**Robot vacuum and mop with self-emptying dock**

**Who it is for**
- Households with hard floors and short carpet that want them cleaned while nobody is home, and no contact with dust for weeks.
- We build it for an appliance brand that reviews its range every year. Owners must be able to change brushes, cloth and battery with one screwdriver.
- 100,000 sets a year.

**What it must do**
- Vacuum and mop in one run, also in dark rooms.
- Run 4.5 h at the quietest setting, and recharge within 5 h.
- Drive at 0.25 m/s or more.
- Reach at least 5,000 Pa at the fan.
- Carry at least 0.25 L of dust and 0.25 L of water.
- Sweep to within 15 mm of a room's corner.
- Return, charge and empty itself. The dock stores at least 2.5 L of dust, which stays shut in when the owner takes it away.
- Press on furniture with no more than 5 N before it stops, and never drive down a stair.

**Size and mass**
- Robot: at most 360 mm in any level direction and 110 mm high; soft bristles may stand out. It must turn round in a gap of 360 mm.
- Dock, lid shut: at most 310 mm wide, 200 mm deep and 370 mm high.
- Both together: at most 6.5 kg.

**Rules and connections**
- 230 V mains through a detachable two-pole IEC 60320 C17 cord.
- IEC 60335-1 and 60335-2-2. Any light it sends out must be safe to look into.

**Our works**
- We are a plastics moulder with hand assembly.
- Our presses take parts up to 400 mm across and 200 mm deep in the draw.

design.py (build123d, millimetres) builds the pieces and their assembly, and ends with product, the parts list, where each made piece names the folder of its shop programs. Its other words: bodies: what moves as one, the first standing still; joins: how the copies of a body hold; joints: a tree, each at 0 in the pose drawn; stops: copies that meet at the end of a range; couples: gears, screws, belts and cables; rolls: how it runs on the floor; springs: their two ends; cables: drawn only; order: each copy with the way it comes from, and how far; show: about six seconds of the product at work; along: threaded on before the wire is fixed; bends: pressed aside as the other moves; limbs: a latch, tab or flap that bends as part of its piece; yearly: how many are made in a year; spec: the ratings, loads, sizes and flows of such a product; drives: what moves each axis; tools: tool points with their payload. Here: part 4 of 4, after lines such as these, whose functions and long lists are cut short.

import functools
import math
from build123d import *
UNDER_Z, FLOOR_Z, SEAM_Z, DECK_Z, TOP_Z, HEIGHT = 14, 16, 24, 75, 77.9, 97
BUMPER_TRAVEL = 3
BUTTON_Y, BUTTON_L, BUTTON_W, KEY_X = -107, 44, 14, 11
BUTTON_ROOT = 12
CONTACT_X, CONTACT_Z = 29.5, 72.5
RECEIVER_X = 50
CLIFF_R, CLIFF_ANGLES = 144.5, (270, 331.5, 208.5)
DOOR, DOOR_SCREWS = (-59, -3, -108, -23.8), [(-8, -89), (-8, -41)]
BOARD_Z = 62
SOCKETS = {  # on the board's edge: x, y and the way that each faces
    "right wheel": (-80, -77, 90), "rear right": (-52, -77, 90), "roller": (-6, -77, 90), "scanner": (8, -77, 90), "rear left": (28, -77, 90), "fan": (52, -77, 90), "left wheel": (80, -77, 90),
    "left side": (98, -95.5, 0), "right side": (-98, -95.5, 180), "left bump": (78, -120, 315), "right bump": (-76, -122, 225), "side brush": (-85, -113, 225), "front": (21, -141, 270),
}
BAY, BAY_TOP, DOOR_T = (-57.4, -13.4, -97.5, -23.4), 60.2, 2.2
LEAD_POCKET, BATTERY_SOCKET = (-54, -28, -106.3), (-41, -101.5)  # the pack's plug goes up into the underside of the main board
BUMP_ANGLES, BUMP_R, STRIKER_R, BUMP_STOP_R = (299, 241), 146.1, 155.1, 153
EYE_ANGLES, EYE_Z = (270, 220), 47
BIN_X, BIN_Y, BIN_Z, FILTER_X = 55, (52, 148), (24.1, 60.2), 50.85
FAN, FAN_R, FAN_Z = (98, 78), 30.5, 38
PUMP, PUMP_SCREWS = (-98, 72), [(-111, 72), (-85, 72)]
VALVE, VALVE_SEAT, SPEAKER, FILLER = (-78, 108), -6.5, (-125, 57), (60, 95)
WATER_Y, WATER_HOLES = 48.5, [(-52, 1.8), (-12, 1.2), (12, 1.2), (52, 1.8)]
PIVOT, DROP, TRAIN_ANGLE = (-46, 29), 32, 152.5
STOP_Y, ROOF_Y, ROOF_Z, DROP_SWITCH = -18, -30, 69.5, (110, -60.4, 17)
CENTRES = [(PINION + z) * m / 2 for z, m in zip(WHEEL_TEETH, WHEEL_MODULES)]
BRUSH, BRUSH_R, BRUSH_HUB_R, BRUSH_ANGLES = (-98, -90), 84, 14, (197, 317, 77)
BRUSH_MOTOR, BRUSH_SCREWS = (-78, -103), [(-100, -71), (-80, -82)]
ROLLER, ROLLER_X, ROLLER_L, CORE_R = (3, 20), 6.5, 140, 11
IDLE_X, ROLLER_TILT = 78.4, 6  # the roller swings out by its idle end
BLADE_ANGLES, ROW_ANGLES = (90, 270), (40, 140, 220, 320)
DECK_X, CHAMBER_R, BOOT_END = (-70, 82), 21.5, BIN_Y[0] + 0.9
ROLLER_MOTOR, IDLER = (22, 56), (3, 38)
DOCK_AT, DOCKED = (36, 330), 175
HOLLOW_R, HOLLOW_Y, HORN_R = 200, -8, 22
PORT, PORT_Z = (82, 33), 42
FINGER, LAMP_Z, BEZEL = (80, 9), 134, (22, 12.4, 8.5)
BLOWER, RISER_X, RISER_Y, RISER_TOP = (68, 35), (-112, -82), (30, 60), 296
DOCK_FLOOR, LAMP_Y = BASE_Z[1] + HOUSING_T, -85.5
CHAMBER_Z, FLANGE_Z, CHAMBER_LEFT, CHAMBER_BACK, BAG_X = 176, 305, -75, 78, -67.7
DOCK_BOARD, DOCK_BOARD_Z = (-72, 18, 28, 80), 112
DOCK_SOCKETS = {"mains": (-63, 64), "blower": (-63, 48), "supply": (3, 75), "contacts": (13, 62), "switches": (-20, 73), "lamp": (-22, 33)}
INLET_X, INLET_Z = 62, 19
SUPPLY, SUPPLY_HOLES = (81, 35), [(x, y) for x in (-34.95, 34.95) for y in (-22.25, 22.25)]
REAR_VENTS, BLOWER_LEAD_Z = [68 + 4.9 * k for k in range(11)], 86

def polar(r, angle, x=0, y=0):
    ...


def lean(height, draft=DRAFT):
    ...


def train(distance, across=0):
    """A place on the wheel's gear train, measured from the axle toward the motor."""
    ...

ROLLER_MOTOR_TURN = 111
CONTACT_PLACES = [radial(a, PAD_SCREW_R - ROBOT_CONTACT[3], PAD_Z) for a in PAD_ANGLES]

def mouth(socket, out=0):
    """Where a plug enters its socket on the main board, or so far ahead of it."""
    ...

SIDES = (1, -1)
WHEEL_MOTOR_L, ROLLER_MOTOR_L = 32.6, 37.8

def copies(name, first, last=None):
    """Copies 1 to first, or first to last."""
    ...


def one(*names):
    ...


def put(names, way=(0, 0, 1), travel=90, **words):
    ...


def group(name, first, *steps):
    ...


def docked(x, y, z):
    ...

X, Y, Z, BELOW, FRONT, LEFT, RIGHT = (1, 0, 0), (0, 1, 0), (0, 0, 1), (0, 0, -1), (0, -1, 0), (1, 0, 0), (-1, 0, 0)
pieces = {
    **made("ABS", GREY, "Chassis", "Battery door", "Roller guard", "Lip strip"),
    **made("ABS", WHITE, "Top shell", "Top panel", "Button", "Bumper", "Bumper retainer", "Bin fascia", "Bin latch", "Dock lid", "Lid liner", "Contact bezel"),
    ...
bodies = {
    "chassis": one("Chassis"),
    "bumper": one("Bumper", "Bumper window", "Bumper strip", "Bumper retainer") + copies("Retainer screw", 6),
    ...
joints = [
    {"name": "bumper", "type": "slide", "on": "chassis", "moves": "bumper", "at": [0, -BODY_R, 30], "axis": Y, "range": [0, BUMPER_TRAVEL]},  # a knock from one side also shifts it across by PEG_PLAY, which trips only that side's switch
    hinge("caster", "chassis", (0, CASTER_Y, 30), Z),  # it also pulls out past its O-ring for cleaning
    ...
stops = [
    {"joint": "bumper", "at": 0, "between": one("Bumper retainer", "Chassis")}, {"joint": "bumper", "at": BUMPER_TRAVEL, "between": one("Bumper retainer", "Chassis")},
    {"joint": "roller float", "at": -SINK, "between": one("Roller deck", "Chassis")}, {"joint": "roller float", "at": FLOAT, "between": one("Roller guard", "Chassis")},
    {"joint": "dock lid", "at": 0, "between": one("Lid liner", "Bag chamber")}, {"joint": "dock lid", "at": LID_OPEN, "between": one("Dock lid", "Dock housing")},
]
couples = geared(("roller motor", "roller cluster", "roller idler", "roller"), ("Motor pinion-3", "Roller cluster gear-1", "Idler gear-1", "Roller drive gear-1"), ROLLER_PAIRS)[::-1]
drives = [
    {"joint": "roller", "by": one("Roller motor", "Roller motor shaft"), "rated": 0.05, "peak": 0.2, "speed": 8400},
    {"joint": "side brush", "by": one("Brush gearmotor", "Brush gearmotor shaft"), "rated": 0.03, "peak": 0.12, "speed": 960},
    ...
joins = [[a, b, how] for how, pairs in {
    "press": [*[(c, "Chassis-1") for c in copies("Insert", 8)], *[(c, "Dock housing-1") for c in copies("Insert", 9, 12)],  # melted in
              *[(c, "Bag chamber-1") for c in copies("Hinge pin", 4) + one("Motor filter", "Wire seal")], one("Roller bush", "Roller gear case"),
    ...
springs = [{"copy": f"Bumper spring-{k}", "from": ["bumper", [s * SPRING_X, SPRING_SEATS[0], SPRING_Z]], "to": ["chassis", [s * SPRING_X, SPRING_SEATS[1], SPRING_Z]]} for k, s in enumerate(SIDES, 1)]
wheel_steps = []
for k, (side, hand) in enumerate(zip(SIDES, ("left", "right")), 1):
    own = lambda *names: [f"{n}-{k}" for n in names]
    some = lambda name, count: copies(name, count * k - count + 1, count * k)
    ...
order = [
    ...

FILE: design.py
    group("roller gearbox", one("Roller gear case"), put(one("Roller bush"), LEFT, 20), put(one("Roller motor", "Roller motor shaft"), LEFT, 15), put(copies("Motor screw", 5, 6), RIGHT, 20), put(copies("Gear pin", 7, 8), RIGHT, 20),
          *[put([c], RIGHT, 30) for c in ("Motor pinion-3", "Roller cluster gear-1", "Idler gear-1", "Roller drive gear-1", "Roller gear lid-1")], put(copies("Case screw", 7, 8), RIGHT, 15)),
    group("idle bearing", one("Idle cap"), put(one("Idle bush"), LEFT, 10)),
    group("brush roller", one("Roller core"), put(one("Roller drive end"), RIGHT, 15), put(one("Roller idle end"), LEFT, 15),
          *[put([c], (0, *polar(1, a)), 20) for c, a in zip(copies("Roller blade", 2) + copies("Bristle row", 4), BLADE_ANGLES + ROW_ANGLES)], put(["@idle bearing"], LEFT, 12)),
    group("roller module", one("Roller deck"), put(["@roller gearbox"], RIGHT, 60), put(one("Inlet boot"), Y, 20)),
    put(["@roller module"]), put(copies("Pivot cap", 2)), put(copies("Pivot cap screw", 2)),
    *wheel_steps,
    group("duct unit", one("Fan duct"), put(one("Duct gasket"), RIGHT, 10)), put(["@duct unit"]), put(copies("Duct screw", 2)), put(one("Fan gasket")),
    group("fan unit", one("Suction fan", "Fan impeller"), put(one("Exhaust duct"), LEFT, 10), put(one("Exhaust foam"), LEFT, 10)), put(["@fan unit"]), put(copies("Fan screw", 2)),
    put(one("Main board")), put(copies("Board screw", 4)), put(one("Laser scanner base", "Laser scanner head")), put(copies("Scanner screw", 4)),
    group("turret", one("Turret ring"), put(one("Turret cap"), Z, 15)), put(["@turret"]), put(copies("Turret screw", 3)),
    group("shell unit", one("Top shell"), {"put": copies("Robot contact", 2), "path": [[0, -4.5, 0], [0, 0, -60]]}, put(copies("Contact screw", 2), BELOW, 60), put(copies("Docking receiver", 2), FRONT, 15)),
    put(["@shell unit"]), put(copies("Shell screw", 8), BELOW),
    group("panel unit", one("Top panel"), put(one("Button"), BELOW, 15)), put(["@panel unit"]),
    put(copies("Bumper spring", 2), FRONT, 30),  # the bumper then presses them in as it goes on
    group("bumper unit", one("Bumper"), put(one("Bumper window"), FRONT, 20), put(one("Bumper strip"), FRONT, 20)), put(["@bumper unit"], FRONT, 180), put(one("Bumper retainer"), BELOW, 40), put(copies("Retainer screw", 6), BELOW, 30),
    put(one("Battery pad"), BELOW, 70), put(one("Battery"), BELOW, 70),  # plugged in first, through the empty bay
    {"put": one("Battery door"), "turn": {"at": [DOOR[0], 0, UNDER_Z], "axis": Y, "angle": 10}, "path": [[3.6, 0, -round(lean(3.6, 10), 2)], [0, 0, -30]]}, put(copies("Door screw", 2), BELOW, 30),
    group("caster unit", one("Caster fork"), put(one("Caster stem"), Z, 25), put(one("Caster roller"), BELOW, 25), put(one("Caster pin"), LEFT, 40), put(one("Caster ring"), Z, 8)), put(["@caster unit"], BELOW, 50),
    {"put": ["@brush roller"], "turn": {"at": [ROLLER_X - ROLLER_L / 2, *ROLLER], "axis": Y, "angle": ROLLER_TILT}, "path": [[6, 0, -round(lean(6, ROLLER_TILT), 2)], [0, 0, -45]]},
    group("guard unit", one("Roller guard"), put(one("Floor lip"), BELOW, 15), put(one("Lip strip"), BELOW, 15), put(copies("Lip screw", 4), BELOW, 15)), put(["@guard unit"], BELOW, 30),
    group("brush unit", one("Side brush arms"), *[put([c], (*polar(1, BRUSH_ANGLES[0] + 120 * k), 0), 10) for k, c in enumerate(copies("Bristle tuft", 3))], put(one("Side brush hub"), BELOW, 20)),
    put(["@brush unit"], BELOW, 25), put(one("Brush screw"), BELOW, 20),
    group("mop unit", one("Water tank"), put(one("Tank lid"), Z, 20), put(one("Fill plug", "Tank seal"), Z, 20), put(one("Slit valve"), Z, 15), put(copies("Hook tape", 2), BELOW, 10), put(one("Mop cloth"), BELOW, 10)), put(["@mop unit"], BELOW, 40),
    group("filter unit", one("Pleated filter"), put(one("Filter gasket"), LEFT, 10)), group("bin lid unit", one("Bin lid"), put(one("Bin seal"), BELOW, 10), put(one("Bin latch"), Z, 15)),
    group("bin unit", one("Dust bin"), put(one("Emptying flap"), Y, 10), put(one("Flap plate"), Y, 10), put(one("Bin fascia"), Y, 20), put(["@filter unit"], Z, 45), put(["@bin lid unit"], Z, 15)), put(["@bin unit"], Y, 120),
    group("riser unit", one("Riser"), put(one("Riser cover"), FRONT, 15)),
    group("bottom unit", one("Dock bottom"), put(one("Power supply"), Z, 120), put(copies("Supply screw", 4), Z, 120), put(copies("Dock foot", 3, 4), BELOW, 10)),
    group("can unit", one("Motor can"), put(one("Exhaust filter"), Z, 70)),
    group("lamp unit", one("Light guide"), put(one("Dock lamp"), Y, 10)),
    group("liner unit", one("Lid liner"), put(one("Lid gasket"), BELOW, 20), put(["Lid magnet-2"], BELOW, 20)),
    group("chamber unit", one("Bag chamber"), put(["Inlet gasket-1"], RIGHT, 10), put(["Inlet gasket-2", *copies("Bag rail", 2)], Z, 60), put(one("Wire seal", "Lid magnet") + copies("Detect switch", 2, 3), Z, 150)),
    group("dock unit", one("Dock base"), put(one("Dock band window"), Z, 80), put(copies("Contact bezel", 2) + one("Port surround"), FRONT, 60), {"put": copies("Dock contact", 2), "path": [[0, 20, 0], [0, 0, -130]]}, put(one("Contact housing"), BELOW, 130),
          put(copies("Dock contact screw", 2), BELOW, 130), put(["@can unit"], BELOW, 130), put(copies("Can screw", 2), BELOW, 130),
          put(one("Dock board"), BELOW, 130), put(copies("Dock board screw", 4), BELOW, 130), put(["@riser unit"], BELOW, 310), put(one("Riser screw"), BELOW, 130), put(one("Suction mouth"), FRONT, 50),
          put(copies("Guide roller", 2), BELOW, 25), put(copies("Guide leg", 2), BELOW, 20), put(copies("Guide screw", 2), BELOW, 25), put(copies("Dock foot", 2), BELOW, 10),
          put(one("Dock housing"), Z, 200), put(copies("Housing screw", 4), Z, 210), put(copies("Insert", 9, 12), Z, 160), {"put": ["@lamp unit"], "path": [[0, 8, 0], [0, 0, 200]]},
          put(one("Blower mount"), Z, 200), put(one("Dock blower", "Blower rotor"), Z, 270), put(one("Blower gasket"), Z, 160), put(["@chamber unit"], Z, 160), put(copies("Chamber screw", 4), Z, 160),
          put(one("Motor filter"), Z, 160), put(one("Dust bag", "Bag collar"), Z, 160), put(["@liner unit"], Z, 25), put(["Hinge pin-1", "Hinge pin-3"], LEFT, 20), put(["Hinge pin-2", "Hinge pin-4"], RIGHT, 20), put(one("Dock lid"), Z, 25),
          put(one("Mains inlet"), BELOW, 30), put(["@bottom unit"], BELOW, 120), put(copies("Bottom screw", 4), BELOW, 130)),  # last, when all leads are plugged in from below
    put(["@dock unit"], Y, 150),
]


def cable(d, colour, body, *points, frame=(0, 0)):
    """Through points (x, y, z), with a way at both ends and where it must be square; a body's name holds for the points after it."""
    stops_ = []
    for p in points:
        body = p if isinstance(p, str) else body
        stops_ += [] if isinstance(p, str) else [(body, Vector(p[0] + frame[0], p[1] + frame[1], p[2]), p[3:])]
    way = lambda k: Vector(*stops_[k][2]) if stops_[k][2] else (stops_[k][1] - stops_[k - 1][1]).normalized() + (stops_[k + 1][1] - stops_[k][1]).normalized()
    return {"d": d, "finish": f"{colour} plastic", "through": [[on, [round(v, 2) for v in at], [round(v, 3) for v in way(k).normalized()]] for k, (on, at, _) in enumerate(stops_)]}


def lead(socket, aside, d, colour, *points, dips=True):
    """From a socket of the main board; most leads dip over the board's edge."""
    facing, z = SOCKETS[socket][2], BOARD_Z + 4.3
    out = lambda r: polar(aside, facing - 90, *mouth(socket, r))
    return cable(d, colour, "chassis", (*out(0), z, (*polar(1, facing), 0)), *[(*out(6), z - 6, BELOW)] * dips, *points)


def twin(wire, apart, back="black"):
    """A lead and its return, side by side."""
    beside = lambda s: [[on, [round(v + s * u / 2, 2) for v, u in zip(at, apart)], way] for on, at, way in wire["through"]]
    return [{**wire, "through": beside(1)}, {**wire, "finish": f"{back} plastic", "through": beside(-1)}]


def dock_lead(socket, aside, d, colour, *points):
    """From a socket of the dock's board, which faces down."""
    x, y = DOCK_SOCKETS[socket]
    return cable(d, colour, "dock", (x + aside, y, DOCK_BOARD_Z - 10, BELOW), *points, frame=DOCK_AT)


# Rails
#   14.4 V, 8 A fuse: from the battery's lead (Micro-Fit plug, with the thermistor), through a MOSFET that the start key or the dock turns on and the controller holds; off, nothing draws
#   16.8 V, 1.3 A: from the rear contacts through a BQ24650 charger, which works without the controller and wakes a flat pack
#   5 V, 2 A (AP63205): scanner, pump, speaker;  3.3 V, 2 A (AP63203): controller, mapping and radio module, inertial sensor, encoders and all sensors
#   230 V, 5 A fuse: from the dock's inlet to its blower;  20 V, 1.5 A: from the dock's supply to its board and charging contacts
# Loads
#   wheel motors: one DRV8871 bridge each, limited to 0.64 A (0.6 N m), braked by shorting; encoder and drop switch share the wheel's socket
#   roller (1.1 A, shut off at 3.6 A) and side brush: a low-side MOSFET with a shunt each; pump: a low-side MOSFET; speaker: PAM8302
#   suction fan (3.1 A) and scanner: drivers of their own, with PWM in and Hall pulses or serial data out
#   cliff, wall and docking sensors, bump and bin switches, two keys: the controller's inputs; a key, a wheel in the last 3 mm of its drop, a cliff or a jam stops all drivers
#   dock blower: a 16 A, 1 hp relay whose coil runs through the bag and lid switches; dock lamp and beacons: the dock's controller
cables = [
    *[cable(1.8, colour, "chassis", (LEAD_POCKET[0] + 3 + 2 * k, BAY[2] + 0.5, 48, FRONT), (LEAD_POCKET[0] + 2 + k, y, 40, BELOW), (-44 + 2 * k, y, 21, X), (BATTERY_SOCKET[0] + 3 * k + 1, y, 30, Z), (BATTERY_SOCKET[0] + 3 * k - 3, BATTERY_SOCKET[1], BOARD_Z, Z))
      for k, colour in enumerate(("black", "yellow", "red")) for y in [LEAD_POCKET[2] + 2 + 2 * k]],
    *[lead("roller", s, 1.4, colour, (s - 6, -62, 53.5 + s), (s - 6, -14, 55 + s), "roller float", (-14 + s, y - 5, z + 1.5), (DECK_X[0] + ROLLER_MOTOR_L + 3, y, z, RIGHT))
      for s, colour, (y, z) in ((1, "red", polar(11, ROLLER_MOTOR_TURN - 90, *ROLLER_MOTOR)), (-1, "black", polar(11, ROLLER_MOTOR_TURN + 90, *ROLLER_MOTOR)))],
    *[lead("scanner", u, 1, colour, (8 + u, -68, 54.3, Y), (8 + u, -62, 60.3, Z), (8 + u, -62, BOARD_Z, Z)) for u, colour in ((1.9, "red"), (0.6, "black"), (-0.6, "white"), (-1.9, "yellow"))],
    lead("fan", 0, 3, "grey", (52, -58, 69), (56, -24, 69.5), (80, 40, 67.5), (FAN[0] - 10.5, FAN[1] - 5, 66.3, Y), dips=False),
    *[lead("rear left", 3 * s, 1.4, colour, (28 + 3 * s, -62, 54), (28 + 3 * s, -5, 59), (22 + 4 * s, 45, 67), (s * 22, 112, 67), (*(CONTACT_PLACES[s < 0] * Pos(-5 * s, 0, 0.3)).position, Y)) for s, colour in ((1, "red"), (-1, "black"))],
    *[lead("rear left", 5 * s, 1.6, "white", (28 + 5 * s, -62, 54), (28 + 5 * s, -5, 59), (22 + 8 * s, 45, 67), (s * 42, 112, 68), (s * RECEIVER_X, 144.3, 68, Y)) for s in SIDES],
    *twin(lead("rear right", 0, 1, "red", (-53, -58, 68), (-60, -30, 71), (-76, -14, 71.2), (-89.3, 4, 68), (-89.3, 34, 57), (-95, 47, 50), (PUMP[0], 50, 39.7, BELOW), dips=False), (1.1, 0, 0)),
    *twin(lead("rear right", -3, 0.9, "yellow", (-55.5, -58, 68), (-62, -31.5, 71), (-77.5, -16, 71.2), (-91.5, 3, 68), (-91.5, 38, 61), (-108, 46, 54), (SPEAKER[0], 44.5, 29.6, BELOW), dips=False), (1, 0, 0)),
    *twin(lead("rear right", 3, 0.9, "blue", (-50.5, -58, 68), (-58, -28.5, 71), (-74.5, -12, 71.2), (-87.2, 5, 68), (-87, 36, 54), (-76, 62, 44), (-BIN_X - 9.6, 68, 28.5, BELOW), dips=False), (1, 0, 0)),
    *twin(lead("side brush", 0, 1.1, "red", (BRUSH_MOTOR[0] - 2.5, BRUSH_MOTOR[1] - 2.5, 53.2, (1, 1, 0))), (1.4, -1.4, 0)),
    lead("right side", -1.2, 1.6, "white", (*polar(144, EYE_ANGLES[1]), EYE_Z + 4.5, (-1, 0.2, 0))),
    lead("front", 1.2, 1.6, "white", (7, -146, EYE_Z + 4.5, RIGHT)),
    lead("front", -1.2, 1.6, "grey", (20, -143.5, 42), (5, -CLIFF_R, 32.5, RIGHT)),

    cable(4, "clear", "chassis", (*VALVE, 38, Z), (-86, 118, 51), (-95, 116, 39), (PUMP[0] + 4, 89, 35, FRONT)),  # water hoses, 2 mm bore
    cable(4, "clear", "chassis", (PUMP[0] - 4, 89, 35, Y), (-103, 101.5, 47.5, Z), (-100, 89, 60), (-74, 56, 57), (-60, WATER_Y, 33, BELOW)),
    *[dock_lead("mains", 4 * s, 2, colour, (-52 + 3 * s, 66 + 2 * s, 76), (10, 67 + 2 * s, 62), (INLET_X - 8 + 7 * s, 66, 42), (INLET_X + 7 * s, 68.7, INLET_Z, BELOW)) for s, colour in ((1, "brown"), (-1, "blue"))],
    *[cable(1.8, colour, "dock", (INLET_X + 7 * s, 66.7, INLET_Z, Z), (INLET_X + 6 + 7 * s, 63, 33), (90, 54 + 2 * s, 45), (112, 38 + 4 * s, 40), (SUPPLY[0] + 34, SUPPLY[1] + 4 * s, 23, BELOW), frame=DOCK_AT) for s, colour in ((1, "brown"), (-1, "blue"))],
    *[dock_lead("blower", 4 * s, 2, colour, (-48, 44 + 3 * s, 82), (0, 38 + 3 * s, 82), (24, BLOWER[1] + 3 * s, BLOWER_LEAD_Z, X), (BLOWER[0] - 33.9, BLOWER[1] + 3 * s, BLOWER_LEAD_Z, X)) for s, colour in ((1, "brown"), (-1, "blue"))],
    dock_lead("supply", 0, 2.6, "red", (12, 73, 80), (27, 70, 60), (42, 60, 49), (47, 44, 43), (SUPPLY[0] - 34, SUPPLY[1], 23, BELOW)),
    *[dock_lead("contacts", s, 1.4, colour, (10 + 8 * s, 48, 91), (s * 26, 23, 96), (s * (CONTACT_X + 4.5), 10, 115.5, Z)) for s, colour in ((1, "red"), (-1, "black"))],
    *twin(dock_lead("lamp", 0, 1, "white", (-34, 24, 93), (-48, 17, 106, Z), (-48, 17, 131, Z), (-36, -8, 150), (-8, -50, 147), (0, LAMP_Y + 11.5, LAMP_Z, FRONT)), (2, 0, 0)),
    dock_lead("switches", 1, 1.2, "blue", (-32, 50, 89), (-50, 20.5, 104, Z), (-50, 20.5, 131, Z), (-48, 47.2, 168, Z), (-48, 47.2, 181.5, Z), (-52.8, 49, 186.5, RIGHT), (BAG_X + 10.5, 51, 181.5, BELOW)),
    dock_lead("switches", -1, 1.2, "blue", (-35, 50, 87), (-52, 17, 104, Z), (-52, 17, 131, Z), (-92, -6, 175), (-100.9, -12, 303, Z), (-105, -18.8, 310, FRONT)),
    cable(1.2, "blue", "dock", (BAG_X + 10.5, 41, 181.5, Z), (-52.8, 43, 186.5, X), (-48, 44.8, 181.5, BELOW), (-48, 44.8, 173, BELOW), (-62, 20, 163), (-88, -4, 178), (-99.1, -12, 303, Z), (-95, -18.8, 310, FRONT), frame=DOCK_AT),
]
for s, hand in zip(SIDES, ("left", "right")):
    switch_at, cliff_at = polar(BUMP_R - 3.6, BUMP_ANGLES[s < 0]), polar(CLIFF_R, CLIFF_ANGLES[1 + (s < 0)])
    cables += [
        lead(f"{hand} wheel", -3 * s, 2.4, "black", (s * 75, -62, 68), (s * 72.5, -44, 68), (s * 64, -25, 65), (s * 71, -15, 59), f"{hand} suspension", (s * 79.9, *train(sum(CENTRES) - 5, 10), (0, *polar(1, TRAIN_ANGLE))), dips=False),
        *twin(lead(f"{hand} wheel", 5 * s, 0.9, "blue", (s * 94, -69, 49), (s * 107, -65, 36), (s * DROP_SWITCH[0], DROP_SWITCH[1] - 3.7, DROP_SWITCH[2] + 3.5, BELOW)), (2, 0, 0)),
        lead(f"{hand} side", 1.2, 1.6, "grey", (s * 108, -84, 49), (s * 123, -72, 44), (*cliff_at, 34, BELOW)),
        *twin(lead(f"{hand} bump", 0, 0.9, "yellow", (*switch_at, SEAM_Z + 3.5, BELOW)), (0.9, 0.9 * s, 0)),
    ]


def cleaning(roll, turns, seconds, **more):
    return {"move": {"roll": roll, "dock": roll, "side brush": 360 * turns, "roller": 720 * turns, "scanner": 540 * turns, "fan": 1440 * turns, **more}, "seconds": seconds, "steady": True}


product = {
    "name": "Robot vacuum and mop with self-empty dock",
    "yearly": 100000,
    "pieces": pieces, "bodies": bodies, "joins": joins, "joints": joints, "stops": stops, "couples": couples, "drives": drives, "springs": springs, "cables": cables, "order": order,
    "limbs": [{"name": "bin latch", "of": "Bin latch-1", "box": [[-10, 123, 61], [10, 165, 68]], "at": [0, 122, 62.8], "axis": RIGHT, "range": [0, 2.5]},
              {"name": "emptying flap", "of": "Emptying flap-1", "box": [[-30, -1, -1], [30, 18, 2]], "at": [0, BIN_Y[1], 49], "axis": X, "range": [0, 70], "with": one("Flap plate")},
              {"name": "button", "of": "Button-1", "box": [[-23, -BUTTON_ROOT, 68], [23, 8, 79]], "at": [0, BUTTON_Y - BUTTON_ROOT, 72.5], "axis": RIGHT, "range": [0, 4]}],
    "bends": [*[[c, "Bumper retainer-1"] for c in copies("Bump switch lever", 2)], ["Drop switch lever-1", "Left gear case-1"], ["Drop switch lever-2", "Right gear case-1"], one("Inlet boot", "Dust bin"), one("Duct gasket", "Dust bin"), ["Inlet gasket-2", "Bag collar-1"], one("Lid gasket", "Bag chamber")],
    "tools": [{"on": "Water tank-1", "at": [0, 90, 12], "payload_kg": 0.35}],  # water and dust
    "rolls": {"along": FRONT, "wheels": [["left wheel", "Tyre-1"], ["right wheel", "Tyre-2"], ["caster roller", "Caster roller-1"]]},
    "show": [cleaning(300, 3, 2.2), {"move": {"bumper": BUMPER_TRAVEL, "roller float": 2.5}, "seconds": 0.3}, {"move": {"bumper": 0, "roller float": 0, "caster": 180}, "seconds": 0.4}, cleaning(-115, 6, 2.4),
             {"move": {"dock blower": 3600, "emptying flap": 60}, "seconds": 0.8}, {"move": {"emptying flap": 0, "dock lid": 95}, "seconds": 1}],
    "spec": {"grams": 5900, "volts": 14.4, "watts": 16, "run_hours": 4.5, "flows": [
        {"of": "air", "in": [0, 26, 40], "out": [0, 100, 42], "bore": 12},  # roller chamber to bin
        {"of": "air", "in": [BIN_X + 6, 96, 42], "out": [*FAN, FAN_Z + 1], "bore": 6},  # filter to fan
        {"of": "air", "in": docked(0, HOLLOW_Y, PORT_Z), "out": docked(0, 0, 250), "bore": 18},  # dock's mouth to bag
    ]},
}
